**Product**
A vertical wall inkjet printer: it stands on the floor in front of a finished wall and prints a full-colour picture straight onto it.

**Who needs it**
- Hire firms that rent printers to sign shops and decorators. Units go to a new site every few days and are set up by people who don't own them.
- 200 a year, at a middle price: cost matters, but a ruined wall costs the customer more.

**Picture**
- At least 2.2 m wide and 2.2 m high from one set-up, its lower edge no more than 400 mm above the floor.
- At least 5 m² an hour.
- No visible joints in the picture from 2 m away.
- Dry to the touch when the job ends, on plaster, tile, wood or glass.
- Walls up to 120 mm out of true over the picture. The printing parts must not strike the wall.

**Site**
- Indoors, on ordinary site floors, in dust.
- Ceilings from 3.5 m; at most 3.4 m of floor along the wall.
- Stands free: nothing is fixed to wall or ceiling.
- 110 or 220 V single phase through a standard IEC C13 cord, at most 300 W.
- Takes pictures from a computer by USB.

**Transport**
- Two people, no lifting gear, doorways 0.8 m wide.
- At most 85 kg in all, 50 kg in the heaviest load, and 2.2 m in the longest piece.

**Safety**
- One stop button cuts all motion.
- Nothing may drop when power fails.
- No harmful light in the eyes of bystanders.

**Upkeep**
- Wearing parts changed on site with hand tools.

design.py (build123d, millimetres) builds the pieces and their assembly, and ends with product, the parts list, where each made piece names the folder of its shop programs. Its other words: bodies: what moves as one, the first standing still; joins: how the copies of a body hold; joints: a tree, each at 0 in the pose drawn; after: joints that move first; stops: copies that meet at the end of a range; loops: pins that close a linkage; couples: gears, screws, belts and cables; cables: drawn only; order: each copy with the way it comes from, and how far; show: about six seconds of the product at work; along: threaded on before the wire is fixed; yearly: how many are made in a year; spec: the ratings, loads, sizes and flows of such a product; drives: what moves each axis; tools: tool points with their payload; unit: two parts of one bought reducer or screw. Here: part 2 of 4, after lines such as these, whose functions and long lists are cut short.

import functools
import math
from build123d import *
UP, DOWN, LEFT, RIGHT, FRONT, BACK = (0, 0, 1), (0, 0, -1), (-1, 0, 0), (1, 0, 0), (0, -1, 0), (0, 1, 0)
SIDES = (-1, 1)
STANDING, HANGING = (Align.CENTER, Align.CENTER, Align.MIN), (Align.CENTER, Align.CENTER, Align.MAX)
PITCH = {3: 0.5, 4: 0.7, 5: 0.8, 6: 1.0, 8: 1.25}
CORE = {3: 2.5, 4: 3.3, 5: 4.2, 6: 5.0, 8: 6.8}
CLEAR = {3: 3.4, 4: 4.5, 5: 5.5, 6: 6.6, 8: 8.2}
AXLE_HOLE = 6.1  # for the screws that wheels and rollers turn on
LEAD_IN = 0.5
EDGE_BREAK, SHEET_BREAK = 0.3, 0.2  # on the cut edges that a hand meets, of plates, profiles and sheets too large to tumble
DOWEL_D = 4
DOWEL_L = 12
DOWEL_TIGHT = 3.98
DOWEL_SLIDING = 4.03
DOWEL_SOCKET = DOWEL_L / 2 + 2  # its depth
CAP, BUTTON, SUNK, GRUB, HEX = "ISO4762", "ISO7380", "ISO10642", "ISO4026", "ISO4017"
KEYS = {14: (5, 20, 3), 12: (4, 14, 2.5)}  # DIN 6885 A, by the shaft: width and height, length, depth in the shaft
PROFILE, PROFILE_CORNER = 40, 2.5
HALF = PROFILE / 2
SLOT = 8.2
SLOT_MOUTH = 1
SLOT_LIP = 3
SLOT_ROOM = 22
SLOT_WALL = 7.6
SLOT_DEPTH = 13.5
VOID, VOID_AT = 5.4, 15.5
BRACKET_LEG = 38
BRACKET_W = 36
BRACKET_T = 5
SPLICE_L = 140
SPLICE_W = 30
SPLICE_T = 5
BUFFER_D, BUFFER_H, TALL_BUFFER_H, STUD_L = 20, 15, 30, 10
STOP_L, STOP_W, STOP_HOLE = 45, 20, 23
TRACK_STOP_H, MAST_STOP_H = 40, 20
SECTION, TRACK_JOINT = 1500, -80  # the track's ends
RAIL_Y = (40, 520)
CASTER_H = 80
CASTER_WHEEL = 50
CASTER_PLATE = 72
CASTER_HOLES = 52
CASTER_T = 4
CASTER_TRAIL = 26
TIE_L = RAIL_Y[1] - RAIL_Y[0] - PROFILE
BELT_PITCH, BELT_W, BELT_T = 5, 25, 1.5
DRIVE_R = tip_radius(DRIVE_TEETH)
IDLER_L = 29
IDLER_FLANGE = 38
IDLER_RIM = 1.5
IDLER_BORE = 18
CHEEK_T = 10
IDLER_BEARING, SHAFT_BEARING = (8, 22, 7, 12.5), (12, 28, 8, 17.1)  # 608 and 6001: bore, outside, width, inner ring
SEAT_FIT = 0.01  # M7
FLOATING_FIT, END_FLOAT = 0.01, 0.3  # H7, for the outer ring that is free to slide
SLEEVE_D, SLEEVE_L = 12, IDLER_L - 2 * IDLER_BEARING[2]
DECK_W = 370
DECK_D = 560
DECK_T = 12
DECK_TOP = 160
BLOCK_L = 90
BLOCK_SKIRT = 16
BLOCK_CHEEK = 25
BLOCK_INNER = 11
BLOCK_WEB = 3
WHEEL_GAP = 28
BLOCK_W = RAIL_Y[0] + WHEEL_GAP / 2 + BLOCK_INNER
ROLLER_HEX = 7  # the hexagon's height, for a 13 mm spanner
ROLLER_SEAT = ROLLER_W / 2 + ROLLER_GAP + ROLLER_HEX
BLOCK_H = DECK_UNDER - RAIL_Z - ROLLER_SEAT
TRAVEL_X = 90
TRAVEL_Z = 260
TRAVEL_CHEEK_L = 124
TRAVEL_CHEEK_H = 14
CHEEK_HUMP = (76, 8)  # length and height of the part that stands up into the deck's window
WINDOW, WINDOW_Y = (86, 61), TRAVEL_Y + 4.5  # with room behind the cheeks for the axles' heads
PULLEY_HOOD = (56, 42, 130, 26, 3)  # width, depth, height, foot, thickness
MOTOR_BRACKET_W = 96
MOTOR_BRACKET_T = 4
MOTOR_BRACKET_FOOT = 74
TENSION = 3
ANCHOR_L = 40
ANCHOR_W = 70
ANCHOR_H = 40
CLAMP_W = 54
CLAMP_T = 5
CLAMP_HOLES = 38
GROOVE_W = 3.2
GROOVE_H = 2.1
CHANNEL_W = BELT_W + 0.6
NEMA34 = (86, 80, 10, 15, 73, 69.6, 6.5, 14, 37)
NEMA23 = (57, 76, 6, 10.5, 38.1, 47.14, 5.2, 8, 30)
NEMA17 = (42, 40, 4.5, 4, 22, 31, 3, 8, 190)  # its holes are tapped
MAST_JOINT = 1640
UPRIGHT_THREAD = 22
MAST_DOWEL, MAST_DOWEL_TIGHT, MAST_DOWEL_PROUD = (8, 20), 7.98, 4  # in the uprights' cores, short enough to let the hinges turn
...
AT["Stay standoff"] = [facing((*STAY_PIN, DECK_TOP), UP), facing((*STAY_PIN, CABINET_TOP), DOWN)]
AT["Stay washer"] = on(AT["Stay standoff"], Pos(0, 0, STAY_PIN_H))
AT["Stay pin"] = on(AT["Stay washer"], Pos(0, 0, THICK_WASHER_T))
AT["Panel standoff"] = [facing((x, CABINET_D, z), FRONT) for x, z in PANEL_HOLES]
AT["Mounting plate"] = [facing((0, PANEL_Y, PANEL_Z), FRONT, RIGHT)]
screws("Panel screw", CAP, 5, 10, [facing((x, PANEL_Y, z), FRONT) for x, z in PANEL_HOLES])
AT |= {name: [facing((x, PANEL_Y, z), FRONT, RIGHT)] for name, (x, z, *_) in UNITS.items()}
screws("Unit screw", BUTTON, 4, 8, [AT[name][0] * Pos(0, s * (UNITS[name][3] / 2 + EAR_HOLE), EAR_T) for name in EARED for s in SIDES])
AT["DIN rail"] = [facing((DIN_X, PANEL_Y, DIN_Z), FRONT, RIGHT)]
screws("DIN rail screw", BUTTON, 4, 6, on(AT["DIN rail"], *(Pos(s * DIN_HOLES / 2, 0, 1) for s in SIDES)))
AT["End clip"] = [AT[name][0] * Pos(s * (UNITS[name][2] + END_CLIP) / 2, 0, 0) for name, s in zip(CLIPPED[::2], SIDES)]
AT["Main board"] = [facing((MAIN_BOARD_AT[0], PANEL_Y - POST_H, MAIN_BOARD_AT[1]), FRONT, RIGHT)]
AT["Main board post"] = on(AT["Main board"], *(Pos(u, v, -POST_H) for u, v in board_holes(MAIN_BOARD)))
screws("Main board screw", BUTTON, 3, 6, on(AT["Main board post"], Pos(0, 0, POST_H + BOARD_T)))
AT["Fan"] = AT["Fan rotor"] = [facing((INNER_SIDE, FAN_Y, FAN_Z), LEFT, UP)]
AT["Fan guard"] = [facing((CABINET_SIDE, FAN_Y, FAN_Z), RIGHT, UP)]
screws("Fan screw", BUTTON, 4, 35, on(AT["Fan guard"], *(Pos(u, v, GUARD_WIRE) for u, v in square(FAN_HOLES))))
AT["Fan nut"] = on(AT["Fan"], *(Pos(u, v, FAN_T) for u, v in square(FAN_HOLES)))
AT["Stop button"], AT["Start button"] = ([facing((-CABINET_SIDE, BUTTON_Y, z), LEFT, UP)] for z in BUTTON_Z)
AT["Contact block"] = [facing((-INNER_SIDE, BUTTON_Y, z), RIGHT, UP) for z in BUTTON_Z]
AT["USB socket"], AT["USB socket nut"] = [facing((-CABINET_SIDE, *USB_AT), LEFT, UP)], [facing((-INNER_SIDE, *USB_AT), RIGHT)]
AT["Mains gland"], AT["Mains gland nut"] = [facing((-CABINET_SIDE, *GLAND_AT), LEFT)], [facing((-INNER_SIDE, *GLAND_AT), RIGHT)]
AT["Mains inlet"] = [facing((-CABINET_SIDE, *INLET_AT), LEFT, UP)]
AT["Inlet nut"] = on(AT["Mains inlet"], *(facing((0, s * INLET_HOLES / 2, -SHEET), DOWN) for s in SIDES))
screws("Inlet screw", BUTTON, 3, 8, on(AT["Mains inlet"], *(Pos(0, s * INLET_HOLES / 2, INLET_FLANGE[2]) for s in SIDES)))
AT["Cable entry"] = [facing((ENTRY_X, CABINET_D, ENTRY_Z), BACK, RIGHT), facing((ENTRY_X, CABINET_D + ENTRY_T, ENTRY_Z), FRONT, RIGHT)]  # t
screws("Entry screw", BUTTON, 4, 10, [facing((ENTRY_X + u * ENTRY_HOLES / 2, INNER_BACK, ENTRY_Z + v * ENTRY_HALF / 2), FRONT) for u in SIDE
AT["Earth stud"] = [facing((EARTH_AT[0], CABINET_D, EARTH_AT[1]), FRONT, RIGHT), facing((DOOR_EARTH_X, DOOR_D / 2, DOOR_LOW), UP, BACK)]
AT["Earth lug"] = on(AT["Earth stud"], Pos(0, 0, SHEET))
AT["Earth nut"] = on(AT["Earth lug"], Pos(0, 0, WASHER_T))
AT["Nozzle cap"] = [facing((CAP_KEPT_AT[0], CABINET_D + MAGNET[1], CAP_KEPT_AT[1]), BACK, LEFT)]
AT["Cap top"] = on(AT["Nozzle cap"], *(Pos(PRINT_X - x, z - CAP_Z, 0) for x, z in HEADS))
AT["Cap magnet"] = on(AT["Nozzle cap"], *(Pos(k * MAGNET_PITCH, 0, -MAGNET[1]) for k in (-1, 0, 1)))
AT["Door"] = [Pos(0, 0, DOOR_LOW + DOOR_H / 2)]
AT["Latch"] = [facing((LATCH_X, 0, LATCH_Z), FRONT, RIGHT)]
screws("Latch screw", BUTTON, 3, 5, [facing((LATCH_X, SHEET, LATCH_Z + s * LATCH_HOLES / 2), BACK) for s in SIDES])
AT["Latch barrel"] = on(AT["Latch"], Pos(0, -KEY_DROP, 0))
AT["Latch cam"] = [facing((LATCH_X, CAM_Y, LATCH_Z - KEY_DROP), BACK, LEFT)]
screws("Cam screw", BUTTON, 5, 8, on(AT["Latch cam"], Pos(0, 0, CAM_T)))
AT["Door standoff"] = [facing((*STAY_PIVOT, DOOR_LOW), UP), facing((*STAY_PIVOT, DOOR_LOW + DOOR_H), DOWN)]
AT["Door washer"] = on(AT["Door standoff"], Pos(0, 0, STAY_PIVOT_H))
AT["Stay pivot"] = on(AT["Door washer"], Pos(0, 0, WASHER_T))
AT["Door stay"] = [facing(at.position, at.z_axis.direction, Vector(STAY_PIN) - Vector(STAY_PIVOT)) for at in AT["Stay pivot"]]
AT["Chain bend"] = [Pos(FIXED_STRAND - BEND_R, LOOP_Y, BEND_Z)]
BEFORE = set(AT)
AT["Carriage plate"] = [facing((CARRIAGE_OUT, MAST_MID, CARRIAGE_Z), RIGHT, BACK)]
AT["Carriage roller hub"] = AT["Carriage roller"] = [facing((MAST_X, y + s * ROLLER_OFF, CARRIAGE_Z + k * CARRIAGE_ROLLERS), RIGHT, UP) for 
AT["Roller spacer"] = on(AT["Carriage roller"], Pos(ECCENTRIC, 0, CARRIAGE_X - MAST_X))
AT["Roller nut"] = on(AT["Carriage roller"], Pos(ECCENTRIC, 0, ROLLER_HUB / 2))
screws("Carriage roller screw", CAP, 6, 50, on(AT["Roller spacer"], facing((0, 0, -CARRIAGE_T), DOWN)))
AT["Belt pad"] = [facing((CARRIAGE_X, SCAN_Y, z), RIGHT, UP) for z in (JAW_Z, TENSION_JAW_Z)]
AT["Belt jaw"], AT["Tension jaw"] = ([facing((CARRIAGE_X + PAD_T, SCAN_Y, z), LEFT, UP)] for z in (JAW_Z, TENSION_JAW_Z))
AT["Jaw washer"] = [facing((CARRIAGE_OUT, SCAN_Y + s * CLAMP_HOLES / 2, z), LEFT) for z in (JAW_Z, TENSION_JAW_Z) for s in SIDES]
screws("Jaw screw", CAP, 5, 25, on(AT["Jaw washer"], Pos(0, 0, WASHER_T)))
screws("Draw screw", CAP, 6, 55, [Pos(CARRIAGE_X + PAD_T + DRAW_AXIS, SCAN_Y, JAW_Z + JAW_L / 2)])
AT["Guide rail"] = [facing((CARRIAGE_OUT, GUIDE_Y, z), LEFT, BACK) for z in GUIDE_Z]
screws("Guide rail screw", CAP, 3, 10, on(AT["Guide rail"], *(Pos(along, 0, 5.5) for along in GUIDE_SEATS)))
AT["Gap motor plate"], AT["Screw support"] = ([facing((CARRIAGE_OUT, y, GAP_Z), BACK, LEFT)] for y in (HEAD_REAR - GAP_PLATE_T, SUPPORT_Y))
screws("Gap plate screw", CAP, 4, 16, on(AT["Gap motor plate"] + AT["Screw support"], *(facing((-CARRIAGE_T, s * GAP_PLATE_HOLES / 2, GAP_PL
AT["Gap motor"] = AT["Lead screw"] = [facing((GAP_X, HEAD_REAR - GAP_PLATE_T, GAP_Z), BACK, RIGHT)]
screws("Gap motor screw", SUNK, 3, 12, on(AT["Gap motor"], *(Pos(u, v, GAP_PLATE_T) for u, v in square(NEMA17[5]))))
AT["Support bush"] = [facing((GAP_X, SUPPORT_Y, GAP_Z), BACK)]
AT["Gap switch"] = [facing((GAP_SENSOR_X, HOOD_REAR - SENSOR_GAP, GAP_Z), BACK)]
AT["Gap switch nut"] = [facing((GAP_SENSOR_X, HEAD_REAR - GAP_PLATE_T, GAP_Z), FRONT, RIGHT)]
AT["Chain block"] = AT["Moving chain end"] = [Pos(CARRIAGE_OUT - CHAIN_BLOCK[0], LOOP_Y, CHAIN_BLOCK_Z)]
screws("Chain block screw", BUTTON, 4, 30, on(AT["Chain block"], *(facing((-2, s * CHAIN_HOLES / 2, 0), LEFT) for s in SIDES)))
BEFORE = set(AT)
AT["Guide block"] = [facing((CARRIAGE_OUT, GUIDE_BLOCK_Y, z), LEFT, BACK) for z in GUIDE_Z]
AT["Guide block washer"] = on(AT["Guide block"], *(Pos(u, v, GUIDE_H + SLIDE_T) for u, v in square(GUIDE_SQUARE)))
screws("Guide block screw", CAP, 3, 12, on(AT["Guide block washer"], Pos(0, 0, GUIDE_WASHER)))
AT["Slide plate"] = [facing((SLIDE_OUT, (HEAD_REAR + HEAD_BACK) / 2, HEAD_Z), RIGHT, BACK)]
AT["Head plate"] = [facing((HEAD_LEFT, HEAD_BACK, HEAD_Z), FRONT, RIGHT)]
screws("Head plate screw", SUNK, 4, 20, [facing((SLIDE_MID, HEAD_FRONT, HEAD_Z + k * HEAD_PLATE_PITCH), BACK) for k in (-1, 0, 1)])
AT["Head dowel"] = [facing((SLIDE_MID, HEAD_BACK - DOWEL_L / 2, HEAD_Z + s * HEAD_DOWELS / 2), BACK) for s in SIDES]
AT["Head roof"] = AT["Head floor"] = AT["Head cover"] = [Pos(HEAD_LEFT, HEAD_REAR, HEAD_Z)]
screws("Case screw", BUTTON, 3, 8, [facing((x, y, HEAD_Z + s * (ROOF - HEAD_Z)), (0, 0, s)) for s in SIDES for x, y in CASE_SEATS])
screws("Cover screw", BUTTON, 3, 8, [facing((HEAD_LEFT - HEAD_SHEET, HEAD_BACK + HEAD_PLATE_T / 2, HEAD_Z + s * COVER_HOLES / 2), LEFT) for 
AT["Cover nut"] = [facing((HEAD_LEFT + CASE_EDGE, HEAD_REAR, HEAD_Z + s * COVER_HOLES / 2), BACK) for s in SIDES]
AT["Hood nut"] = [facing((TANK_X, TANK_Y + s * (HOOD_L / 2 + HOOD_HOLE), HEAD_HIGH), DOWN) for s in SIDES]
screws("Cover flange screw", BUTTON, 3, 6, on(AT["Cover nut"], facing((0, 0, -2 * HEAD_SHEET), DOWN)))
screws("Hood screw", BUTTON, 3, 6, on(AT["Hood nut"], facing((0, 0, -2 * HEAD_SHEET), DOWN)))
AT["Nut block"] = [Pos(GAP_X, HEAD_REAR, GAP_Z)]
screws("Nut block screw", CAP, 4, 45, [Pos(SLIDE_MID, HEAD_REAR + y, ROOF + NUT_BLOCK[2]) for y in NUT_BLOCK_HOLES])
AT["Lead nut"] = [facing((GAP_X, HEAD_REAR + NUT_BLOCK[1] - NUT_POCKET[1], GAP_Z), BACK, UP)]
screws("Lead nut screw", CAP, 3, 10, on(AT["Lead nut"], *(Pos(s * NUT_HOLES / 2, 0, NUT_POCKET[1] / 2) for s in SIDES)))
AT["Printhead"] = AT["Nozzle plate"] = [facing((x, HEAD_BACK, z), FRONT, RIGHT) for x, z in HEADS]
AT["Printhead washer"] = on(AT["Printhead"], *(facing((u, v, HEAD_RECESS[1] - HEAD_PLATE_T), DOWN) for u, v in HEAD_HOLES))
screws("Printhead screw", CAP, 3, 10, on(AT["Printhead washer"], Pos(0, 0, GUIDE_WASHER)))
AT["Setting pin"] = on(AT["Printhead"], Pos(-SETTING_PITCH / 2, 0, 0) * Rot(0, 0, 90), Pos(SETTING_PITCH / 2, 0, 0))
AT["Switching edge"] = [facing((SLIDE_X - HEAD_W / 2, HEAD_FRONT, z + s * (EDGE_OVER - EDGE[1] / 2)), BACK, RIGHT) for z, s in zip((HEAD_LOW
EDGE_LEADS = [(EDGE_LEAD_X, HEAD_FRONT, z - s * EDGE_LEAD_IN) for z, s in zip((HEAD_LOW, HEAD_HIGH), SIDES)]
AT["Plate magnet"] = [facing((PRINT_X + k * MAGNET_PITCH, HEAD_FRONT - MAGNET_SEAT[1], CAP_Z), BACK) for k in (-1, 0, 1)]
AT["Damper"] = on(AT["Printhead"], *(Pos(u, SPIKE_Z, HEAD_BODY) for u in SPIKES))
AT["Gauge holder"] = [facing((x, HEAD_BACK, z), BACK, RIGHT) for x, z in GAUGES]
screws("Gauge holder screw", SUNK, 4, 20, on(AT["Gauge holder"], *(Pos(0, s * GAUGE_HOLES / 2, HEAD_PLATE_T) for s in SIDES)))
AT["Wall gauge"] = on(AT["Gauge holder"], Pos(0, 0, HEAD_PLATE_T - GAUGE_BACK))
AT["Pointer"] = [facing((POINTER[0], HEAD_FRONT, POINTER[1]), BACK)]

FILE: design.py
AT["Gauge nut"] = on(AT["Gauge holder"], facing((0, 0, -GAUGE_HOLDER[1]), DOWN)) + on(AT["Pointer"], facing((0, 0, -HEAD_PLATE_T), DOWN))
AT["Tank"] = [Pos(TANK_X, TANK_Y + (k - 1.5) * TANK_PITCH, ROOF) for k in range(4)]
AT["Tank cap"] = on(AT["Tank"], Pos(0, 0, TANK[2] + HEAD_SHEET + 0.5))
AT["Ink cock"] = on(AT["Tank"], *(Pos(s * TANK_OUTLETS, 0, -COCK_DROP) for s in SIDES))
AT["Tank hood"] = [Pos(TANK_X, TANK_Y, ROOF)]
AT["UV lamp"] = AT["Lamp window"] = [Pos(PRINT_X, HEAD_FRONT - LAMP_BACK, HEAD_LOW - HEAD_SHEET)]
AT["Lamp shroud"] = on(AT["UV lamp"], facing((0, 0, -LAMP[2] / 2), BACK, RIGHT))
AT["Lamp grommet"] = [Pos(*GROMMET_AT, HEAD_LOW - HEAD_SHEET)]
screws("Lamp screw", CAP, 3, 6, on(AT["UV lamp"], *(Pos(u, v, HEAD_SHEET) for u, v in LAMP_HOLES)))
AT["Head board"], AT["Firing board"] = ([facing((SLIDE_OUT - POST_H, HEAD_BOARD_Y, z), LEFT, FRONT)] for z in (HEAD_BOARD_Z, FIRING_BOARD_Z))
AT["Head board post"] = on(AT["Head board"] + AT["Firing board"], *(Pos(u, v, -POST_H) for u, v in board_holes(HEAD_BOARD)))
BOARD_SEATS = sorted(on(AT["Head board post"], Pos(0, 0, POST_H + BOARD_T)), key=lambda at: round(at.position.Z))
AT["Shield post"] = BOARD_SEATS[:2] + BOARD_SEATS[-2:]
screws("Head board screw", BUTTON, 3, 6, BOARD_SEATS[2:-2])
AT["Splash shield"] = [facing((SLIDE_OUT - POST_H - BOARD_T - SHIELD_POST_H, HEAD_BOARD_Y, (HEAD_BOARD_Z + FIRING_BOARD_Z) / 2), LEFT, FRONT)]
screws("Shield screw", BUTTON, 3, 6, on(AT["Shield post"], Pos(0, 0, SHIELD_POST_H + HEAD_SHEET)))
AT |= {f"{name} {half}": [facing((x, HEAD_REAR - HEAD_SHEET, z), FRONT)] for name, (x, z) in HEAD_SOCKETS.items() for half in ("socket", "plug")}
AT["Head socket nut"] = on(AT["Power socket"] + AT["Data socket"], facing((0, 0, -HEAD_SHEET), DOWN))
HEAD = [name for name in AT if name not in BEFORE]

# ---------------------------------------------------------------- features


def block(x0, x1, y0, y1, z0, z1, mode=Mode.ADD):
    with Locations((x0, y0, z0)):
        Box(x1 - x0, y1 - y0, z1 - z0, align=Align.MIN, mode=mode)


def rod(d, z0, z1, mode=Mode.ADD):
    with Locations((0, 0, z0)):
        Cylinder(d / 2, z1 - z0, align=STANDING, mode=mode)


def bore(d, z0, z1):
    rod(d, z0, z1, Mode.SUBTRACT)


def seen_from(piece, *names):
    """The places of those pieces, in this piece's own coordinates."""
    return [AT[piece][0].inverse() * at for name in names for at in AT[name]]


def holes(piece, name, d, z0, z1):
    """A hole along the axis of each copy of name."""
    with Locations(*seen_from(piece, name)):
        bore(d, z0, z1)


def passed(piece, *names):
    """Clearance holes for those screws."""
    for name in names:
        standard, d, length = SCREWS[name]
        holes(piece, name, CLEAR[d], -length, 0)
        if standard == SUNK:
            with Locations(*seen_from(piece, name)):
                Cone(d / 2, 1.12 * d, 0.62 * d, align=HANGING, mode=Mode.SUBTRACT)


def tapped_through(piece, *names):
    for name in names:
        _, d, length = SCREWS[name]
        holes(piece, name, d, -length - d, 0)


def drilled(d, depth):
    """A blind hole with the drill's point."""
    bore(d, -depth, 0)
    with Locations((0, 0, -depth)):
        Cone(0, d / 2, 0.3 * d, align=HANGING, mode=Mode.SUBTRACT)


def blind_thread(d, length):
    """Thread two pitches past the screw's tip, and core three more."""
    bore(d, -length - 2 * PITCH[d], 0)
    drilled(CORE[d], length + 5 * PITCH[d])


def tapped(piece, *names):
    for name in names:
        with Locations(*seen_from(piece, name)):
            blind_thread(*SCREWS[name][1:])


def lead_in(piece, name, d, z, way):
    """A chamfer at the mouth z of the hole along each copy of name; way: the side to which it opens."""
    with Locations(*on(seen_from(piece, name), facing((0, 0, z), (0, 0, way)))):
        Cone(d / 2, d / 2 + LEAD_IN, LEAD_IN, align=HANGING, mode=Mode.SUBTRACT)


def dowel_seat(piece, name):
    """A reamed hole right through, in which the dowel is tight."""
    holes(piece, name, DOWEL_TIGHT, -DOWEL_L, DOWEL_L * 1.5)


def dowel_socket(piece, name, way):
    """A blind hole that the dowel's free half slides into; way: the side on which it lies."""
    with Locations(*on(seen_from(piece, name), facing((0, 0, DOWEL_L / 2), (0, 0, -way)))):
        drilled(DOWEL_SLIDING, DOWEL_SOCKET)


def break_outline(plate, size):
    """A small chamfer round both faces of a plate; with a size of 0 it stays as it is cut."""
    if size:
        chamfer([edge for face in plate.faces().filter_by(Axis.Z) for edge in face.outer_wire().edges()], size)


def break_sheet(sheet, t, size):
    """The same on both sides of a sheet, along all that is cut so far."""
    cut = sheet.faces().filter_by(lambda face: face.area < t / 2 * face.outer_wire().length)
    sides = (sheet.faces() - cut).edges()
    if size:
        chamfer([edge for edge in cut.edges() if edge in sides], size)


def keyway(d, z):
    """The seat of a parallel key in a shaft along z."""
    wide, long, _ = KEYS[d]
    with BuildSketch(Plane(key_seat(d, z))) as seat:
        SlotOverall(long, wide)
    extrude(seat.sketch, amount=wide, mode=Mode.SUBTRACT)


def folded(plane, t, *points):
    """The section of a sheet that lies left of the points; its bends are square, with an inside radius of t."""
    points = [Vector(point) for point in points]
    left = [Vector(), *(Vector(UP).cross(b - a).normalized() for a, b in zip(points, points[1:])), Vector()]
    across = [point + (a + b) * t for point, a, b in zip(points, left, left[1:])]
    with BuildSketch(plane) as section:
        Polygon(*points, *across[::-1], align=None)
        for k in range(1, len(points) - 1):
            for corner, radius in zip((points[k], across[k]), (2 * t, t) if left[k].cross(left[k + 1]).Z > 0 else (t, 2 * t)):
                fillet(section.vertices().sort_by_distance(corner)[0], radius)
    return section.sketch


def extrusion(plane=Plane.XY):
    """The section of the 40 x 40 profile."""
    floor = HALF - SLOT_DEPTH
    flank = [(HALF, SLOT / 2 + SLOT_MOUTH), (HALF - SLOT_MOUTH, SLOT / 2), (HALF - SLOT_LIP, SLOT / 2), (HALF - SLOT_LIP, SLOT_ROOM / 2),
             (HALF - SLOT_WALL, SLOT_ROOM / 2), (floor, SLOT_ROOM / 2 - (SLOT_DEPTH - SLOT_WALL))]
    with BuildSketch(plane) as section:
        RectangleRounded(PROFILE, PROFILE, PROFILE_CORNER)
        with PolarLocations(0, 4):
            Polygon(*flank, *((u, -v) for u, v in flank[::-1]), align=None, mode=Mode.SUBTRACT)
        with GridLocations(2 * VOID_AT, 2 * VOID_AT, 2, 2):
            RectangleRounded(VOID, VOID, 1, mode=Mode.SUBTRACT)
        Circle(CORE[8] / 2, mode=Mode.SUBTRACT)
    return section.sketch


def belt_seat(length, middle, depth):
    """A channel for the belt along x, with grooves across it for its teeth."""
    block(middle - length / 2, middle + length / 2, -CHANNEL_W / 2, CHANNEL_W / 2, -depth, 0, Mode.SUBTRACT)
    with BuildSketch(Plane.XY.offset(-depth)) as grooves:
        with Locations(*((middle + x, 0) for x in tooth_places(length))):
            SlotOverall(CHANNEL_W, GROOVE_W, rotation=90)
    extrude(grooves.sketch, amount=-GROOVE_H, mode=Mode.SUBTRACT)


def tooth_places(length):
    count = int(length / BELT_PITCH) - 1
    return [(k - (count - 1) / 2) * BELT_PITCH for k in range(count)]


# ---------------------------------------------------------------- made pieces: track


def make_rail():
    with BuildPart() as rail:
        extrude(extrusion(), amount=SECTION)
        chamfer(rail.faces().filter_by(Axis.Z).edges(), EDGE_BREAK)
    return rail.part


def make_tie():
    with BuildPart() as tie:
        extrude(extrusion(), amount=TIE_L)
    return tie.part


def make_splice():
    with BuildPart() as splice:
        with BuildSketch():
            RectangleRounded(SPLICE_L, SPLICE_W, 3)
        extrude(amount=SPLICE_T)
        passed("Rail splice", "Rail splice screw")
    return splice.part


def end_stop(name, height):
    with BuildPart() as stop:
        block(-STOP_L, 0, -STOP_W / 2, STOP_W / 2, 0, height)
        passed(f"{name} stop", f"{name} stop screw")
        with Locations(seen_from(f"{name} stop", f"{name} buffer")[0]):
            blind_thread(6, STUD_L)
    return stop.part


def make_track_stop():
    return end_stop("Track", TRACK_STOP_H)


def make_belt_anchor():
    with BuildPart() as anchor:
        block(0, ANCHOR_L, -ANCHOR_W / 2, ANCHOR_W / 2, -ANCHOR_H, 0)
        belt_seat(ANCHOR_L, ANCHOR_L / 2, BELT_T)
        passed("Belt anchor", "Anchor screw")
        tapped("Belt anchor", "Clamp screw")
    return anchor.part


def make_anchor_clamp():  # also the flag for the travel switches
    with BuildPart() as clamp:
        with BuildSketch():
            RectangleRounded(ANCHOR_L, CLAMP_W, 3)
        extrude(amount=CLAMP_T)
        passed("Anchor clamp", "Clamp screw")
    return clamp.part


# ---------------------------------------------------------------- made pieces: base


def make_deck(edge=EDGE_BREAK):
    with BuildPart() as deck:
        with BuildSketch():
            RectangleRounded(DECK_W, DECK_D, 2)
            with Locations((TRAVEL_X, WINDOW_Y - DECK_D / 2)):
                RectangleRounded(*WINDOW, 6, mode=Mode.SUBTRACT)
        extrude(amount=DECK_T)
        break_outline(deck, edge)
        passed("Deck", "Block screw", "Cheek screw", "Drive plate screw", "Upright screw")
        tapped_through("Deck", "Motor bracket screw", "Mast bracket screw", "Foot deck screw", "Cabinet screw", "Jack bolt", "Guard screw", "Pulley hood screw", "Deck earth screw")
        holes("Deck", "Deck buffer", 6, -DECK_T, 0)
        dowel_seat("Deck", "Drive dowel")
        holes("Deck", "Travel switch", SENSOR_D, -SENSOR_L, 0)
    return deck.part


def make_wheel_block():
    with BuildPart() as fork:
        block(-BLOCK_L / 2, BLOCK_L / 2, 0, BLOCK_W, -BLOCK_CHEEK, 0)
        block(-BLOCK_L / 2, BLOCK_L / 2, 0, BLOCK_SKIRT, -BLOCK_H, 0)
        block(-BLOCK_L / 2, BLOCK_L / 2, RAIL_Y[0] - WHEEL_GAP / 2, RAIL_Y[0] + WHEEL_GAP / 2, -BLOCK_H, -BLOCK_WEB, Mode.SUBTRACT)
        chamfer(fork.edges().filter_by(Axis.X).filter_by_position(Axis.Z, -BLOCK_CHEEK, -BLOCK_CHEEK).sort_by(Axis.Y)[1:3], LEAD_IN)
        tapped("Wheel block", "Block screw", "Base roller screw", "Wheel axle")
        holes("Wheel block", "Wheel axle", AXLE_HOLE, -BLOCK_INNER, 0)
    return fork.part


def travel_cheek(name, axle_holes):
    with BuildPart() as cheek:
        block(-TRAVEL_CHEEK_L / 2, TRAVEL_CHEEK_L / 2, -CHEEK_T / 2, CHEEK_T / 2, -TRAVEL_CHEEK_H, 0)
        Box(CHEEK_HUMP[0], CHEEK_T, CHEEK_HUMP[1], align=STANDING)
        axle_holes(name, "Idler axle")
        tapped_through(name, "Cheek screw")
    return cheek.part


def make_travel_cheek():
    return travel_cheek("Travel cheek", passed)


def make_tapped_travel_cheek():
    return travel_cheek("Tapped travel cheek", tapped_through)

def make_idler():  # the travel belt runs on it with its back
    seat, end = (IDLER_BEARING[1] - SEAT_FIT) / 2, IDLER_L / 2
    half = [(IDLER_BORE / 2, SLEEVE_L / 2), (seat, SLEEVE_L / 2), (seat, end - 0.4), (seat + 0.4, end), (IDLER_FLANGE / 2, end), (IDLER_FLANGE / 2, end - IDLER_RIM), (DRIVE_R, end - IDLER_RIM)]
    with BuildPart() as idler:
        with BuildSketch(Plane.XZ):
            Polygon(*((r, -z) for r, z in half), *half[::-1], align=None)
        revolve(axis=Axis.Z)
    return idler.part


def sleeve(d, hole, length):
    with BuildPart() as tube:
        rod(d, 0, length)
        chamfer(tube.edges().filter_by(GeomType.CIRCLE), 0.3)
        bore(hole, 0, length)
    return tube.part


def make_idler_sleeve():  # between the inner rings
    return sleeve(SLEEVE_D, CLEAR[8], SLEEVE_L)


def make_motor_bracket():
    t, rise = MOTOR_BRACKET_T, TRAVEL_Z - DECK_TOP
    with BuildPart() as bracket:
        extrude(folded(Plane.YZ, t, (-t, rise + MOTOR_BRACKET_W / 2), (-t, 0), (MOTOR_BRACKET_FOOT - t, 0)), amount=MOTOR_BRACKET_W / 2, both=True)
        with BuildSketch(Plane.XZ):  # NEMA 34 face, slotted to tension the belt
            with Locations((0, rise)):
                SlotCenterToCenter(2 * TENSION, NEMA34[4] + 0.5, rotation=90)
                with Locations(*square(NEMA34[5])):
                    SlotCenterToCenter(2 * TENSION, CLEAR[6], rotation=90)
        extrude(amount=t, mode=Mode.SUBTRACT)
        passed("Motor bracket", "Motor bracket screw", "Jack bolt")
    return bracket.part


def make_pulley_hood():  # keeps fingers out of the travel belt's nips
    wide, deep, high, foot, t = PULLEY_HOOD
    relief = 2 * t + 0.3
    with BuildPart() as hood:
        extrude(folded(Plane.YZ, t, (-foot, 0), (t, 0), (t, high - t), (deep, high - t)), amount=wide / 2 - relief, both=True)
        extrude(folded(Plane.XY.offset(relief), t, (-wide / 2, deep), (-wide / 2, 0), (wide / 2, 0), (wide / 2, deep)), amount=high - 2 * relief, dir=UP)
        passed("Pulley hood", "Pulley hood screw")
    return hood.part


# ---------------------------------------------------------------- made pieces: scan drive


def make_scan_shaft():
    shoulder = SHAFT_SPAN / 2
    with BuildPart() as shaft:
        rod(JOURNAL, -shoulder - SHAFT_BEARING[2], shoulder + SHAFT_TAIL)
        ends = shaft.edges().filter_by(GeomType.CIRCLE)
        chamfer(ends, 0.5)
        rod(SHAFT_D, -shoulder, shoulder)
        for d, z in SHAFT_KEYS:
            keyway(d, z)
    return shaft.part


FIXED_SEAT, FLOATING_SEAT = (SHAFT_BEARING[1] - SEAT_FIT, SHAFT_BEARING[2]), (SHAFT_BEARING[1] + FLOATING_FIT, SHAFT_BEARING[2] + END_FLOAT)


def bearing_seat(name, d, depth):
    holes(name, "Shaft outer ring", d, 0, depth)
    holes(name, "Shaft outer ring", PLATE_LIP, 0, PLATE_T)
    lead_in(name, "Shaft outer ring", d, 0, -1)


def make_bearing_plate():  # its foot is milled square, as is the motor plate's
    with BuildPart() as plate:
        with BuildSketch(Plane.XZ) as outline:
            with Locations((0, BEARING_PLATE_TOP)):
                Rectangle(2 * PLATE_R, BEARING_PLATE_TOP + SCAN_Z - DECK_TOP, align=(Align.CENTER, Align.MAX))
            fillet(outline.vertices().group_by(Axis.Y)[-1], 10)
        extrude(amount=PLATE_T / 2, both=True)
        bearing_seat("Bearing plate", *FLOATING_SEAT)
        passed("Bearing plate", "Nip guard screw")
        tapped("Bearing plate", "Drive plate screw")
    return plate.part


def make_nip_guard():  # fills the gap between the scan belt's strands, where they run onto the pulley
    across, along, high = NIP_GUARD
    with BuildPart() as guard:
        block(-across / 2, across / 2, 0, along, -high / 2, high / 2)
        tapped("Nip guard", "Nip guard screw")
    return guard.part


def make_scan_motor_plate():  # also the front wall of the belt's guard
    u, v, low, edge = SCAN_MOTOR_X - SCAN_X, SCAN_MOTOR_Z - SCAN_Z, DECK_TOP - SCAN_Z, MOTOR_PLATE_EDGE
    with BuildPart() as plate:
        with BuildSketch(Plane.XZ) as outline:
            Polygon((-PLATE_R, low), (u + edge, low), (u + edge, v + edge), (-PLATE_R, v + edge), align=None)
            fillet(outline.vertices().filter_by(lambda corner: corner.Y > low + 1), 6)
            with Locations((u, v)):  # NEMA 23 face, slotted to tension the belt
                SlotCenterToCenter(TENSION, NEMA23[4] + 0.5, rotation=REDUCTION_SLANT, mode=Mode.SUBTRACT)
                with Locations(*square(NEMA23[5])):
                    SlotCenterToCenter(TENSION, MOTOR_SLOT, rotation=REDUCTION_SLANT, mode=Mode.SUBTRACT)
        extrude(amount=PLATE_T / 2, both=True)
        bearing_seat("Scan motor plate", *FIXED_SEAT)
        with Locations(facing((PLATE_DOWELS[0], 0, low), DOWN)):
            drilled(DOWEL_SLIDING, DOWEL_SOCKET)
        with BuildSketch(Plane.XY.offset(low)):
            with Locations((PLATE_DOWELS[1], 0)):
                SlotOverall(DOWEL_SLOT, DOWEL_SLIDING)
        extrude(amount=DOWEL_SOCKET, mode=Mode.SUBTRACT)
        tapped("Scan motor plate", "Drive plate screw", "Guard screw")
    return plate.part


def make_belt_guard():
    t, (left, right), top, relief = GUARD_T, GUARD_X, GUARD_TOP - DECK_TOP, 2 * GUARD_T + 0.3
    with BuildPart() as guard:
        extrude(folded(Plane.YZ.offset(left + relief), t, (GUARD_FOOT, t), (0, t), (0, top), (-GUARD_D, top)), amount=right - left - 2 * relief, dir=RIGHT)
        extrude(folded(Plane.XY.offset(relief), t, (right, -GUARD_SIDE), (right, 0), (left, 0), (left, -GUARD_D)), amount=top - 2 * relief, dir=UP)
        with Locations((left, -GUARD_D, SCAN_Z - DECK_TOP)):
            Box(t, *GUARD_NOTCH, align=(Align.MIN, Align.MIN, Align.CENTER), mode=Mode.SUBTRACT)
        passed("Belt guard", "Guard screw")
    return guard.part


# ---------------------------------------------------------------- made pieces: mast


def make_lower_upright():
    with BuildPart() as upright:
        extrude(extrusion(), amount=MAST_JOINT - DECK_TOP)
        bore(8, 0, UPRIGHT_THREAD)
        with Locations((0, 0, MAST_JOINT - DECK_TOP)):
            drilled(MAST_DOWEL_TIGHT, MAST_DOWEL[1] - MAST_DOWEL_PROUD)
    return upright.part


def make_upper_upright():
    with BuildPart() as upright:
        extrude(extrusion(), amount=SECTION)
        chamfer(upright.edges().group_by(Axis.Z)[-1], EDGE_BREAK)
        with Locations(facing((0, 0, 0), DOWN)):
            drilled(CLEAR[8], 2 * MAST_DOWEL_PROUD)
    return upright.part


def rung(name, idler=False, chain=False, switch=False):
    with BuildPart() as bar:
        Box(MAST_SPAN + PROFILE, RUNG_W, RUNG_T, align=STANDING)
        passed(name, "Rung screw")
        if idler:
            passed(name, "Top cheek screw")
        if chain:
            tapped_through(name, "Chain screw")
        if switch:
            holes(name, "Scan switch", SENSOR_D, -SENSOR_L, 0)
    return bar.part


def make_rung():
    return rung("Rung")


def make_top_rung():
    return rung("Top rung", idler=True)


def make_chain_rung():
    return rung("Chain rung", chain=True)


def make_home_rung():
    return rung("Home rung", chain=True, switch=True)


def top_cheek(name, axle_hole):
    with BuildPart() as cheek:
        block(-HALF, MAST_FACE - SCAN_X, -CHEEK_T / 2, CHEEK_T / 2, -RUNG_W / 2, RUNG_W / 2)
        axle_hole(name, "Idler axle")
        tapped(name, "Top cheek screw")
    return cheek.part


def make_top_cheek():
    return top_cheek("Top cheek", passed)


def make_tapped_top_cheek():
    return top_cheek("Tapped top cheek", tapped_through)


def make_mast_stop():
    return end_stop("Mast", MAST_STOP_H)


def make_angle_plate():
    back = MAST_FACE - PIVOT_X
    with BuildPart() as plate:
        extrude(folded(Plane.XY, DISC_T, (back, DISC_FLANGE), (back, -DISC_T), (0, -DISC_T)), amount=DISC_R, both=True)
        with BuildSketch(Plane.XZ):
            Circle(DISC_R)
            split(bisect_by=Plane.YZ)
        extrude(amount=DISC_T)
        with BuildSketch(Plane.XZ):
            SlotArc(CenterArc((0, 0), DISC_SLOT_R, -92, 184, mode=Mode.PRIVATE), CLEAR[6])
            Circle(CLEAR[6] / 2)
        extrude(amount=DISC_T, mode=Mode.SUBTRACT)
        passed("Angle plate", "Angle plate screw")
    return plate.part


def level(origin):
    """The horizontal plane through a point of a leaning piece."""
    return Plane(origin, z_dir=(math.sin(math.radians(LEAN)), 0, math.cos(math.radians(LEAN))))


def make_brace():
    with BuildPart() as brace:
        extrude(extrusion(Plane.XY.offset(BRACE_OVER)), amount=-BRACE_OVER - BRACE_L - HALF)
        chamfer(brace.edges().group_by(Axis.Z)[-1], EDGE_BREAK)
        split(bisect_by=level((0, 0, -BRACE_L)))
    return brace.part


def make_brace_foot():
    with BuildPart() as foot:
        block(0, FOOT_T, -HALF, HALF, -HALF, FOOT_H + HALF)
        split(bisect_by=level((0, 0, 0)))
        split(bisect_by=level((0, 0, 0)).offset(FOOT_H), keep=Keep.BOTTOM)
        passed("Brace foot", "Foot screw")
        holes("Brace foot", "Foot deck screw", CLEAR[5], -FOOT_H - 1, 1)
    return foot.part


# ---------------------------------------------------------------- made pieces: carriage and head


def make_carriage_plate(edge=EDGE_BREAK):
    with BuildPart() as plate:
        with BuildSketch() as outline:
            Rectangle(CARRIAGE_W, CARRIAGE_H)
            with Locations((0, -CARRIAGE_H / 2)):
                Rectangle(*CARRIAGE_NOTCH, align=(Align.CENTER, Align.MIN), mode=Mode.SUBTRACT)
            fillet(outline.vertices(), 6)
            for middle, size in CARRIAGE_WINDOWS:
                with Locations(middle):
                    RectangleRounded(*size, 10, mode=Mode.SUBTRACT)
            with Locations(*((SCAN_Y + s * CLAMP_HOLES / 2 - MAST_MID, TENSION_JAW_Z - CARRIAGE_Z) for s in SIDES)):
                SlotCenterToCenter(2 * JAW_TAKE_UP, JAW_SLOT, rotation=90, mode=Mode.SUBTRACT)
        extrude(amount=CARRIAGE_T)
        break_outline(plate, edge)
        holes("Carriage plate", "Carriage roller screw", AXLE_HOLE, -CARRIAGE_T, 0)
        passed("Carriage plate", "Jaw screw", "Gap plate screw")
        tapped_through("Carriage plate", "Chain block screw")
        holes("Carriage plate", "Guide rail screw", 3, -GUIDE_H, 0)
    return plate.part


def make_roller_spacer():
    return sleeve(SPACER_D, AXLE_HOLE, SPACER_L)


def make_belt_pad():
    with BuildPart() as pad:
        Box(JAW_L, JAW_W, PAD_T, align=STANDING)
        passed("Belt pad", "Jaw screw")
    return pad.part


def jaw(name, draw_hole):
    """Each jaw grips one end of the scan belt by six teeth."""
    with BuildPart() as grip:
        Box(JAW_L, JAW_W, JAW_T, align=HANGING)
        belt_seat(JAW_L, 0, JAW_CHANNEL)
        tapped_through(name, "Jaw screw")
        with Locations(*seen_from(name, "Draw screw")):
            draw_hole()
    return grip.part


def make_belt_jaw():
    return jaw("Belt jaw", lambda: bore(CLEAR[6], -JAW_L, 0))


def make_tension_jaw():
    return jaw("Tension jaw", lambda: blind_thread(6, SCREWS["Draw screw"][2] + JAW_TAKE_UP))


def make_gap_motor_plate():
    with BuildPart() as plate:
        block(0, GAP_PLATE_L, -GAP_PLATE_H / 2, GAP_PLATE_H / 2, 0, GAP_PLATE_T)
        holes("Gap motor plate", "Gap motor", NEMA17[4] + 0.25, 0, GAP_PLATE_T)  # NEMA 17 face
        lead_in("Gap motor plate", "Gap motor", NEMA17[4] + 0.25, 0, -1)
        holes("Gap motor plate", "Gap switch", SENSOR_D, -SENSOR_L, 0)
        passed("Gap motor plate", "Gap motor screw")
        tapped("Gap motor plate", "Gap plate screw")
    return plate.part


def make_screw_support():
    with BuildPart() as plate:
        block(0, SUPPORT_L, -GAP_PLATE_H / 2, GAP_PLATE_H / 2, 0, GAP_PLATE_T)
        holes("Screw support", "Support bush", BUSH_D, 0, GAP_PLATE_T)
        lead_in("Screw support", "Support bush", BUSH_D, GAP_PLATE_T, 1)
        tapped("Screw support", "Gap plate screw")
    return plate.part


def make_chain_block():
    reach, wide, high = CHAIN_BLOCK
    with BuildPart() as spacer:
        block(0, reach, -wide / 2, wide / 2, -high / 2, high / 2)
        passed("Chain block", "Chain block screw")
    return spacer.part


def make_slide_plate():  # its front edge squares the head plate, and is milled
    with BuildPart() as plate:
        with BuildSketch() as outline:
            Rectangle(HEAD_BACK - HEAD_REAR, HEAD_HIGH - HEAD_LOW)
            fillet(outline.vertices().group_by(Axis.X)[0], 3)
            with Locations(SLIDE_WINDOW[0]):
                RectangleRounded(*SLIDE_WINDOW[1], 10, mode=Mode.SUBTRACT)
        extrude(amount=SLIDE_T)
        passed("Slide plate", "Guide block screw")
        holes("Slide plate", "Head board post", 3, -SLIDE_T, 0)
        dowel_socket("Slide plate", "Head dowel", -1)
        tapped("Slide plate", "Head plate screw", "Case screw", "Nut block screw")
    return plate.part


def make_head_plate():
    with BuildPart() as plate:
        block(0, HEAD_PLATE_W, HEAD_LOW - HEAD_Z, HEAD_HIGH - HEAD_Z, -HEAD_PLATE_T, 0)
        with BuildSketch():
            with Locations(*seen_from("Head plate", "Printhead")):
                RectangleRounded(*HEAD_WINDOW, HEAD_WINDOW_R)
        extrude(amount=-HEAD_PLATE_T, mode=Mode.SUBTRACT)
        chamfer([edge for wire in plate.faces().sort_by(Axis.Z)[-1].inner_wires() for edge in wire.edges()], LEAD_IN)
        dowel_seat("Head plate", "Head dowel")
        holes("Head plate", "Pointer", SENSOR_D, -HEAD_PLATE_T, 0)
        holes("Head plate", "Gauge holder", GAUGE_MOUTH, 0, HEAD_PLATE_T)
        passed("Head plate", "Head plate screw", "Gauge holder screw")
        holes("Head plate", "Printhead washer", HEAD_HOLE, -HEAD_PLATE_T, 0)
        holes("Head plate", "Printhead washer", HEAD_RECESS[0], 0, HEAD_RECESS[1])
        holes("Head plate", "Setting pin", DOWEL_SLIDING, -HEAD_PLATE_T, 0)
        holes("Head plate", "Plate magnet", MAGNET_SEAT[0], 0, MAGNET_SEAT[1])
        with Locations(*((x - HEAD_LEFT, z - HEAD_Z) for x, _, z in EDGE_LEADS)):
            bore(CLEAR[4], -HEAD_PLATE_T, 0)
        tapped("Head plate", "Case screw", "Cover screw")
    return plate.part


def make_gauge_holder():
    across, along, high = GAUGE_HOLDER
    with BuildPart() as holder:
        Box(across, high, along, align=HANGING)
        bore(SENSOR_D, -along, 0)
        drilled(GAUGE_MOUTH, GAUGE_BACK - HEAD_PLATE_T)
        tapped("Gauge holder", "Gauge holder screw")
    return holder.part


def make_head_roof(edge=SHEET_BREAK):  # with the rear wall
    t, high = HEAD_SHEET, ROOF - HEAD_Z
    with BuildPart() as roof:
        extrude(folded(Plane.YZ.offset(t), t, (HEAD_FRONT - HEAD_REAR, high), (-t, high), (-t, -high)), amount=HEAD_SKIN_W, dir=RIGHT)
        break_sheet(roof, t, edge)
        passed("Head roof", "Case screw", "Nut block screw")
        for name in ("Cover nut", "Hood nut"):
            holes("Head roof", name, CLINCH_D, -t, 0)
        for name in HEAD_SOCKETS:
            holes("Head roof", f"{name} socket", SOCKET_HOLE, -t, 0)
        holes("Head roof", "Ink cock", COCK_HOLE, 0, COCK_DROP)
    return roof.part


def make_head_floor(edge=SHEET_BREAK):
    t = HEAD_SHEET
    with BuildPart() as floor:
        block(t, t + HEAD_SKIN_W, 0.5, HEAD_FRONT - HEAD_REAR, HEAD_Z - ROOF, HEAD_LOW - HEAD_Z)
        break_outline(floor, edge)
        passed("Head floor", "Case screw", "Lamp screw")
        holes("Head floor", "Lamp grommet", GROMMET_HOLE, 0, t)
        with Locations((DRAIN_AT[0] - HEAD_LEFT, DRAIN_AT[1] - HEAD_REAR)):
            bore(DRAIN_D, HEAD_Z - ROOF, HEAD_LOW - HEAD_Z)
    return floor.part


def make_splash_shield():  # between the ink lines and the boards
    with BuildPart() as shield:
        with BuildSketch():
            RectangleRounded(HEAD_BOARD[0] + 2, HEAD_BOARD[1] + FIRING_BOARD_Z - HEAD_BOARD_Z + 4, 3)
        extrude(amount=HEAD_SHEET)
        passed("Splash shield", "Shield screw")
    return shield.part


def make_lamp_shroud():  # black foam that keeps the light between the lamp and the wall, and off the nozzles
    with BuildPart() as shroud:
        with BuildSketch():
            RectangleRounded(*SHROUD[:2], 3)
            RectangleRounded(*LAMP_WINDOW, 1, mode=Mode.SUBTRACT)
        extrude(amount=SHROUD[2])
    return shroud.part


def make_nozzle_cap():
    wide, high = CAP_SIZE
    with BuildPart() as cap:
        extrude(folded(Plane.YZ, CAP_T, (-high / 2, 0), (high / 2, 0), (high / 2, CAP_GRIP)), amount=wide / 2, both=True)
        holes("Nozzle cap", "Cap top", CAP_PORT + 0.2, 0, CAP_T)
    return cap.part


def make_head_cover(edge=SHEET_BREAK):
    t, high = HEAD_SHEET, ROOF - HEAD_Z
    middle, length, width, pitch, count = COVER_VENTS
    with BuildPart() as cover:
        extrude(folded(Plane.XY, t, (-t, HEAD_FRONT - HEAD_REAR), (-t, -2 * t), (COVER_FLANGE, -2 * t)), amount=high, both=True)
        with BuildSketch(Plane.YZ):
            with Locations((middle, 0)):
                with GridLocations(pitch, 0, count, 1):
                    SlotOverall(length, width, rotation=90)
        extrude(amount=-t, mode=Mode.SUBTRACT)
        break_sheet(cover, t, edge)
        passed("Head cover", "Cover screw", "Cover flange screw")
    return cover.part


def make_tank_hood():  # holds the tanks down on the roof
    t, wall, foot, top = HEAD_SHEET, HOOD_L / 2, HOOD_L / 2 + HOOD_FOOT, TANK[2]
    with BuildPart() as hood:
        extrude(folded(Plane.YZ, t, (-foot, 0), (-wall, 0), (-wall, top), (wall, top), (wall, 0), (foot, 0)), amount=HOOD_W / 2, both=True)
        holes("Tank hood", "Tank", TANK_NECK + 0.6, top, top + t)
        passed("Tank hood", "Hood screw")
    return hood.part


def make_nut_block():
    across, along, high = NUT_BLOCK
    with BuildPart() as nut_block:
        block(-NUT_AXIS, across - NUT_AXIS, 0, along, ROOF - GAP_Z, ROOF - GAP_Z + high)
        holes("Nut block", "Lead nut", NUT_POCKET[0], 0, NUT_POCKET[1])
        lead_in("Nut block", "Lead nut", NUT_POCKET[0], NUT_POCKET[1], 1)
        holes("Nut block", "Lead nut", NUT_HOLE, -along, 0)
        passed("Nut block", "Nut block screw")
        tapped("Nut block", "Lead nut screw")
    return nut_block.part


# ---------------------------------------------------------------- made pieces: cabinet


def make_cabinet_shell(edge=SHEET_BREAK):
    x, lip = CABINET_SIDE, CABINET_SIDE - FRAME
    y, z, length, width, pitch, count = VENTS
    with BuildPart() as shell:
        extrude(folded(Plane.XY, SHEET, (lip, 0), (x, 0), (x, CABINET_D), (-x, CABINET_D), (-x, 0), (-lip, 0)), amount=CABINET_H, dir=UP)
        holes("Cabinet shell", "Fan guard", FAN_OPENING, -SHEET, 0)
        with BuildSketch(Plane.YZ.offset(-x)):
            with Locations((y, z - DECK_TOP)):
                with GridLocations(0, pitch, 1, count):
                    SlotOverall(length, width)
        extrude(amount=SHEET, mode=Mode.SUBTRACT)
        break_sheet(shell, SHEET, edge)
        passed("Cabinet shell", "Fan screw", "Entry screw")
        for name, d in (("Stop button", BUTTON_HOLE), ("Start button", BUTTON_HOLE), ("USB socket", BUTTON_HOLE), ("Mains gland", GLAND_HOLE)):
            holes("Cabinet shell", name, d, -SHEET, 0)
        holes("Cabinet shell", "Panel standoff", STANDOFF_D, 0, SHEET)
        holes("Cabinet shell", "Inlet nut", CLINCH_D, -SHEET, 0)
        with Locations(seen_from("Cabinet shell", "Earth stud")[0]):
            bore(5, 0, SHEET)
        for name, size in (("Cable entry", ENTRY_CUT), ("Mains inlet", [side + 0.4 for side in INLET_BODY[:2]])):
            with BuildSketch(Plane(seen_from("Cabinet shell", name)[0])):
                RectangleRounded(*size, 3)
            extrude(amount=-SHEET, mode=Mode.SUBTRACT)
    return shell.part


def cabinet_end(name, inward, edge):
    """Floor or roof: a sheet between the walls, with the door frame's lip along its front."""
    path, relief = [(0, inward * FRAME), (0, 0), (FRAME, 0)], 2.5 * END_SHEET
    with BuildPart() as end:
        extrude(folded(Plane.YZ, END_SHEET, *path[::inward]), amount=CABINET_SIDE - FRAME - 0.1, both=True)
        with BuildSketch():
            with Locations((0, (INNER_BACK + relief) / 2)):
                RectangleRounded(2 * INNER_SIDE, INNER_BACK - relief, 1.5)
        extrude(amount=inward * END_SHEET)
        break_sheet(end, END_SHEET, edge)
        for standoff in ("Pivot standoff", "Stay standoff"):
            holes(name, standoff, STANDOFF_D, 0, END_SHEET)
        passed(name, "Cabinet screw")
    return end.part


def make_cabinet_floor(edge=SHEET_BREAK):
    return cabinet_end("Cabinet floor", 1, edge)


def make_cabinet_roof(edge=SHEET_BREAK):
    return cabinet_end("Cabinet roof", -1, edge)


def make_striker():  # the door shuts on it and the latch's cam goes behind it
    reach, leg, height = STRIKER
    with BuildPart() as striker:
        extrude(folded(Plane.XY, SHEET, (0, leg), (0, 0), (reach, 0)), amount=height / 2, both=True)
    return striker.part


def make_door():
    x, z, relief = DOOR_W / 2, DOOR_H / 2, 2 * SHEET + 0.3
    with BuildPart() as door:
        extrude(folded(Plane.XY, SHEET, (-x, DOOR_D), (-x, 0), (x, 0), (x, DOOR_D)), amount=z - relief, both=True)
        extrude(folded(Plane.YZ, SHEET, (DOOR_D, z), (0, z), (0, -z), (DOOR_D, -z)), amount=x - relief, both=True)
        holes("Door", "Pivot screw", PIVOT_HOLE, 0, 2 * SHEET)
        holes("Door", "Door standoff", STANDOFF_D, 0, SHEET)
        with Locations(seen_from("Door", "Earth stud")[1]):
            bore(5, 0, SHEET)
        with BuildSketch(Plane(seen_from("Door", "Latch")[0])):
            SlotOverall(LATCH_CUT[1], LATCH_CUT[0], rotation=90)
        extrude(amount=-SHEET, mode=Mode.SUBTRACT)
        passed("Door", "Latch screw")
    return door.part


def make_door_stay():  # the slot's end stops the door before it meets the frame
    shut, open_ = math.dist(STAY_PIVOT, STAY_PIN) - 5, math.dist(STAY_OPEN, STAY_PIN) - (STAY_SLOT - SHOULDER_D) / 2
    with BuildPart() as stay:
        with BuildSketch():
            SlotCenterPoint(((open_ + 3) / 2, 0), (0, 0), STAY_W)
            SlotCenterPoint(((shut + open_) / 2, 0), (shut, 0), STAY_SLOT, mode=Mode.SUBTRACT)
            Circle(PIVOT_HOLE / 2, mode=Mode.SUBTRACT)
        extrude(amount=SHEET)
    return stay.part


def make_latch_cam():
    with BuildPart() as cam:
        with BuildSketch():
            SlotCenterPoint(((CAM_REACH - CAM_W / 2) / 2, 0), (0, 0), CAM_W)
            RectangleRounded(SPINDLE + 0.2, SPINDLE + 0.2, 0.5, mode=Mode.SUBTRACT)
        extrude(amount=CAM_T)
    return cam.part


def make_mounting_plate():
    with BuildPart() as plate:
        with BuildSketch():
            RectangleRounded(PANEL_W, PANEL_H, 5)
        extrude(amount=-PANEL_T)
        passed("Mounting plate", "Panel screw")
        tapped_through("Mounting plate", "Unit screw", "DIN rail screw")
        holes("Mounting plate", "Main board post", 3, -PANEL_T, 0)
    return plate.part


def bare_board(size):
    with BuildPart() as board:
        with BuildSketch():
            Rectangle(*size)
            with Locations(*board_holes(size)):
                Circle(3.2 / 2, mode=Mode.SUBTRACT)
        extrude(amount=BOARD_T)
    return board.part


def make_main_board():
    return bare_board(MAIN_BOARD)


def make_head_board():
    return bare_board(HEAD_BOARD)

# ---------------------------------------------------------------- bought pieces: fasteners and bearings


def hexagon(flats, z0, z1, mode=Mode.ADD):
    with BuildSketch(Plane.XY.offset(z0)) as section:
        RegularPolygon(flats / 2, 6, major_radius=False)
    extrude(section.sketch, amount=z1 - z0, mode=mode)


def turned(*points):
    """The solid that (radius, z) points give about z."""
    with BuildSketch(Plane.XZ) as section:
        Polygon(*points, align=None)
    revolve(section.sketch, axis=Axis.Z)


@functools.cache
def make_screw(standard, d, length):
    r, tip = d / 2, min(0.12 * d, 0.6)
    shank = [(0, -length), (r - tip, -length), (r, tip - length)]
    with BuildPart() as screw:
        if standard == CAP:
            head, key = {3: (5.5, 2.5), 4: (7, 3), 5: (8.5, 4), 6: (10, 5), 8: (13, 6)}[d]
            turned(*shank, (r, 0), (head / 2, 0), (head / 2, 0.9 * d), (0.45 * head, d), (0, d))
            hexagon(key, 0.45 * d, d, Mode.SUBTRACT)
        elif standard == BUTTON:
            head, key = {3: (5.7, 2), 4: (7.6, 2.5), 5: (9.5, 3), 6: (10.5, 4)}[d]
            turned(*shank, (r, 0), (head / 2, 0), (head / 2, 0.08 * d), (0.43 * head, 0.27 * d), (0.24 * head, 0.55 * d), (0, 0.55 * d))
            hexagon(key, 0.2 * d, d, Mode.SUBTRACT)
        elif standard == SUNK:
            turned(*shank, (r, -0.62 * d), (1.12 * d, 0), (0, 0))
            hexagon({3: 2, 4: 2.5, 5: 3, 6: 4}[d], -0.44 * d, 0, Mode.SUBTRACT)
        elif standard == HEX:
            turned(*shank, (r, 0), (0, 0))
            flats, head = {6: (10, 4)}[d]
            hexagon(flats, 0, head)
        else:
            turned(*shank, (r, 0), (0, 0))
            hexagon(r, -0.39 * length, 0, Mode.SUBTRACT)
    return screw.part


def make_nut(d, flats, height, collar=0):
    with BuildPart() as nut:
        hexagon(flats, 0, height)
        if collar:
            turned((0, height), (0.47 * flats, height), (0.4 * flats, height + collar), (0, height + collar))
        bore(d, 0, height + collar)
    return nut.part

def make_ring(d, hole, height, z0=0):
    with BuildPart() as ring:
        rod(d, z0, z0 + height)
        bore(hole, z0, z0 + height)
    return ring.part


def make_inner_ring(bearing):
    return make_ring(bearing[3], bearing[0], bearing[2])


def make_outer_ring(bearing):
    return make_ring(bearing[1], bearing[3] + 0.6, bearing[2])


NUT_UNDER, NUT_NECK = -7.4, -1.2


def make_slot_nut():  # its sprung ball bears on the slot's floor, so that it stays where it is put
    with BuildPart() as nut:
        block(-8, 8, -9.5, 9.5, NUT_UNDER, -SLOT_LIP)
        block(-8, 8, -3.9, 3.9, -SLOT_LIP, NUT_NECK)
        with Locations((5.5, 0, 0)):
            rod(4, 2 - SLOT_DEPTH, NUT_UNDER)
        with Locations((5.5, 0, 2 - SLOT_DEPTH)):
            Cone(0.8, 2, 2, align=HANGING)
        bore(6, NUT_UNDER, 0)
    return nut.part


def make_clinch_nut():
    with BuildPart() as nut:
        rod(6.3, 0, 1.5)
        rod(CLINCH_D, -0.9, 0)
        bore(3, -0.9, 1.5)
    return nut.part


def make_stud():
    with BuildPart() as stud:
        turned((0, 0), (2.5, 0), (2.5, 11.4), (1.9, 12), (0, 12))
    return stud.part


def make_dowel(d=DOWEL_D, length=DOWEL_L, tip=0.3):
    with BuildPart() as dowel:
        rod(d, 0, length)
        chamfer(dowel.edges().filter_by(GeomType.CIRCLE), tip)
    return dowel.part


def make_key(d):
    wide, long, _ = KEYS[d]
    with BuildPart() as key:
        with BuildSketch():
            SlotOverall(long, wide)
        extrude(amount=wide)
    return key.part


def make_earth_lug(barrel=4):
    with BuildPart() as lug:
        rod(9.5, 0, 1)
        block(-2, 2, 0, 14, 0, 1)
        block(-barrel / 2, barrel / 2, 8, 14, 0, barrel)
        bore(5.3, 0, 1)
    return lug.part


def make_pivot_screw():
    with BuildPart() as screw:
        turned((0, -SHOULDER_THREAD), (2.5, -SHOULDER_THREAD), (2.5, 0), (SHOULDER_D / 2, 0), (SHOULDER_D / 2, SHOULDER_L), (5, SHOULDER_L), (5, 6), (0, 6))
        hexagon(3, 3, 6, Mode.SUBTRACT)
    return screw.part


def make_board_post(height=POST_H):
    with BuildPart() as post:
        hexagon(5.5, 0, height)
        rod(3, -5, 0)
        bore(3, height - 6, height)
    return post.part


def make_gland():
    with BuildPart() as gland:
        rod(16, -8, 0)
        hexagon(19, 0, 3.5)
        turned((0, 3.5), (7.6, 3.5), (7.6, 5.5), (10.6, 5.5), (10.6, 19), (7.6, 25), (0, 25))
        bore(8, -8, 25)
    return gland.part


# ---------------------------------------------------------------- bought pieces: frame and running gear


def make_corner_bracket():
    leg, t = BRACKET_LEG, BRACKET_T
    with BuildPart() as bracket:
        with BuildSketch():
            Polygon((0, 0), (leg, 0), (leg, t), (t, leg), (0, leg), align=None)
        extrude(amount=BRACKET_W / 2, both=True)
        block(t, leg, t, leg, 3 - BRACKET_W / 2, BRACKET_W / 2 - 3, Mode.SUBTRACT)
        with Locations(*BRACKET_SEATS):
            bore(CLEAR[6], 0, t)
    return bracket.part


def make_caster():
    """Plate, fork, wheel hub and levelling foot, which is screwed down to the floor for printing."""
    axle, fork = CASTER_WHEEL / 2 - CASTER_H, 14
    with BuildPart() as caster:
        with BuildSketch():
            RectangleRounded(CASTER_PLATE, CASTER_PLATE, 6)
            with Locations(*square(CASTER_HOLES)):
                Circle(CLEAR[6] / 2, mode=Mode.SUBTRACT)
        extrude(amount=-CASTER_T)
        with BuildSketch(Plane.XZ):
            Polygon((-36, -1), (-36, -36), (-14, -38), (CASTER_TRAIL - 8, axle - 10), (CASTER_TRAIL + 10, axle + 8), (CASTER_TRAIL + 8, -1), align=None)
            with Locations((CASTER_TRAIL, axle)):
                Circle(12.8)
        extrude(amount=fork, both=True)
        block(-10, CASTER_PLATE, 2.5 - fork, fork - 2.5, -CASTER_H, -CASTER_T, Mode.SUBTRACT)
        with Locations(facing((CASTER_TRAIL, 0, axle), BACK)):
            rod(31.8, 2.5 - fork, fork - 2.5)
            rod(10, -fork - 3, fork + 3)
        with Locations((-24, 0, 0)):
            rod(10, -60, -30)
            rod(17, -54, -47)
            rod(28, -68, -63)
            with Locations((0, 0, -63)):
                Cone(14, 6, 4, align=STANDING)
    return caster.part


def make_caster_wheel():
    with BuildPart() as wheel:
        with Locations(facing((CASTER_TRAIL, 0, CASTER_WHEEL / 2 - CASTER_H), BACK)):
            rod(CASTER_WHEEL, -10, 10)
            fillet(wheel.edges().filter_by(GeomType.CIRCLE), 4)
            bore(31.8, -10, 10)
    return wheel.part


def make_buffer(height):
    with BuildPart() as buffer:
        rod(BUFFER_D, 0, height)
        fillet(buffer.edges().sort_by(Axis.Z)[-1], 1.5)
        rod(6, -STUD_L, 0)
    return buffer.part


def make_hub(length, throw=0):
    """With a throw it is eccentric, and has a hexagon to set it by."""
    with BuildPart() as hub:
        rod(10, -length / 2, length / 2)
        rod(13, -3, 3)
        if throw:
            hexagon(13, -ROLLER_SEAT, ROLLER_HEX - ROLLER_SEAT)
        with Locations((throw, 0)):
            bore(6.02, -length, length)
    return hub.part


def make_tyre(d, width, edge):
    with BuildPart() as tyre:
        Cylinder(d / 2, width)
        chamfer(tyre.edges().filter_by(GeomType.CIRCLE), edge)
        bore(10.03, -width / 2, width / 2)
        bore(13.03, -3.02, 3.02)
    return tyre.part


def make_hinge_leaf(name, side):
    """The lower leaf (side -1) has the outer knuckles, the upper the middle one; a tab in the profile's slot keeps each square.
    For transport the braces and splices come off, the scan belt leaves the tension jaw, and the hinges' pins come out: the mast travels in two halves."""
    middle, outer = [(-HINGE_W / 6, HINGE_W / 6)], [sorted((s * (HINGE_W / 6 + HINGE_PLAY), s * HINGE_W / 2)) for s in SIDES]
    with BuildPart() as leaf:
        with BuildSketch():
            RectangleRounded(HINGE_L, HINGE_W, 4)
            split(bisect_by=Plane((side * HINGE_PLAY, 0, 0), z_dir=(side, 0, 0)))
        extrude(amount=HINGE_T)
        with Locations((side * 3.5, 0, 0)):
            Box(4, SLOT - 0.2, 2, align=HANGING)
        with Locations(facing((0, 0, HINGE_AXIS), BACK)):
            for y0, y1 in outer if side > 0 else middle:
                bore(HINGE_KNUCKLE + 2 * HINGE_PLAY, y0 - HINGE_PLAY, y1 + HINGE_PLAY)
            for y0, y1 in middle if side > 0 else outer:
                rod(HINGE_KNUCKLE, y0, y1)
            bore(HINGE_PIN + 0.06, HINGE_THREAD - HINGE_W / 2, HINGE_W / 2)
            bore(HINGE_PIN, -HINGE_W / 2, 0)
        passed(name, "Hinge screw")
    return leaf.part


def make_hinge_pin():
    with BuildPart() as pin:
        rod(HINGE_PIN, -HINGE_W / 2, HINGE_W / 2)
        chamfer(pin.edges().sort_by(Axis.Z)[0], LEAD_IN)
        rod(HINGE_PIN + 4, HINGE_W / 2, HINGE_W / 2 + 3)
        hexagon(4, HINGE_W / 2, HINGE_W / 2 + 3, Mode.SUBTRACT)
    return pin.part


def make_chain_run(name, links, screw):
    """Straight links of the drag chain; the first and the last are screwed through their backs."""
    middle = -CHAIN_H / 2
    with BuildPart() as chain:
        for s in SIDES:
            with BuildSketch(Plane.XZ.offset(s * (CHAIN_W / 2 - 1.5))):
                with Locations(*((middle, k * LINK) for k in range(links))):
                    SlotOverall(LINK_L, CHAIN_H, rotation=90)
                for k in range(links - 1):
                    with Locations((middle, (k + 0.5) * LINK)):
                        Circle(3, mode=Mode.SUBTRACT)
            extrude(amount=1.5, both=True)
        with Locations(*((-1, 0, k * LINK) for k in range(links)), *((1 - CHAIN_H, 0, k * LINK) for k in range(1, links - 1))):
            Box(2, CHAIN_W - 2, 16)
        passed(name, screw)
    return chain.part


def make_chain_bend():
    with BuildPart() as bend:
        for s in SIDES:
            with BuildSketch(Plane.XZ.offset(s * (CHAIN_W / 2 - 1.5))):
                Circle(BEND_R + CHAIN_H / 2)
                Circle(BEND_R - CHAIN_H / 2, mode=Mode.SUBTRACT)
                Rectangle(4 * BEND_R, 2 * BEND_R, align=(Align.CENTER, Align.MIN), mode=Mode.SUBTRACT)
            extrude(amount=1.5, both=True)
        with Locations(*(Rot(0, 22.5 + 45 * k, 0) * Pos(BEND_R + s * (CHAIN_H / 2 - 1.5), 0, 0) for k in range(4) for s in SIDES)):
            Box(2, CHAIN_W - 2, 12)
    return bend.part
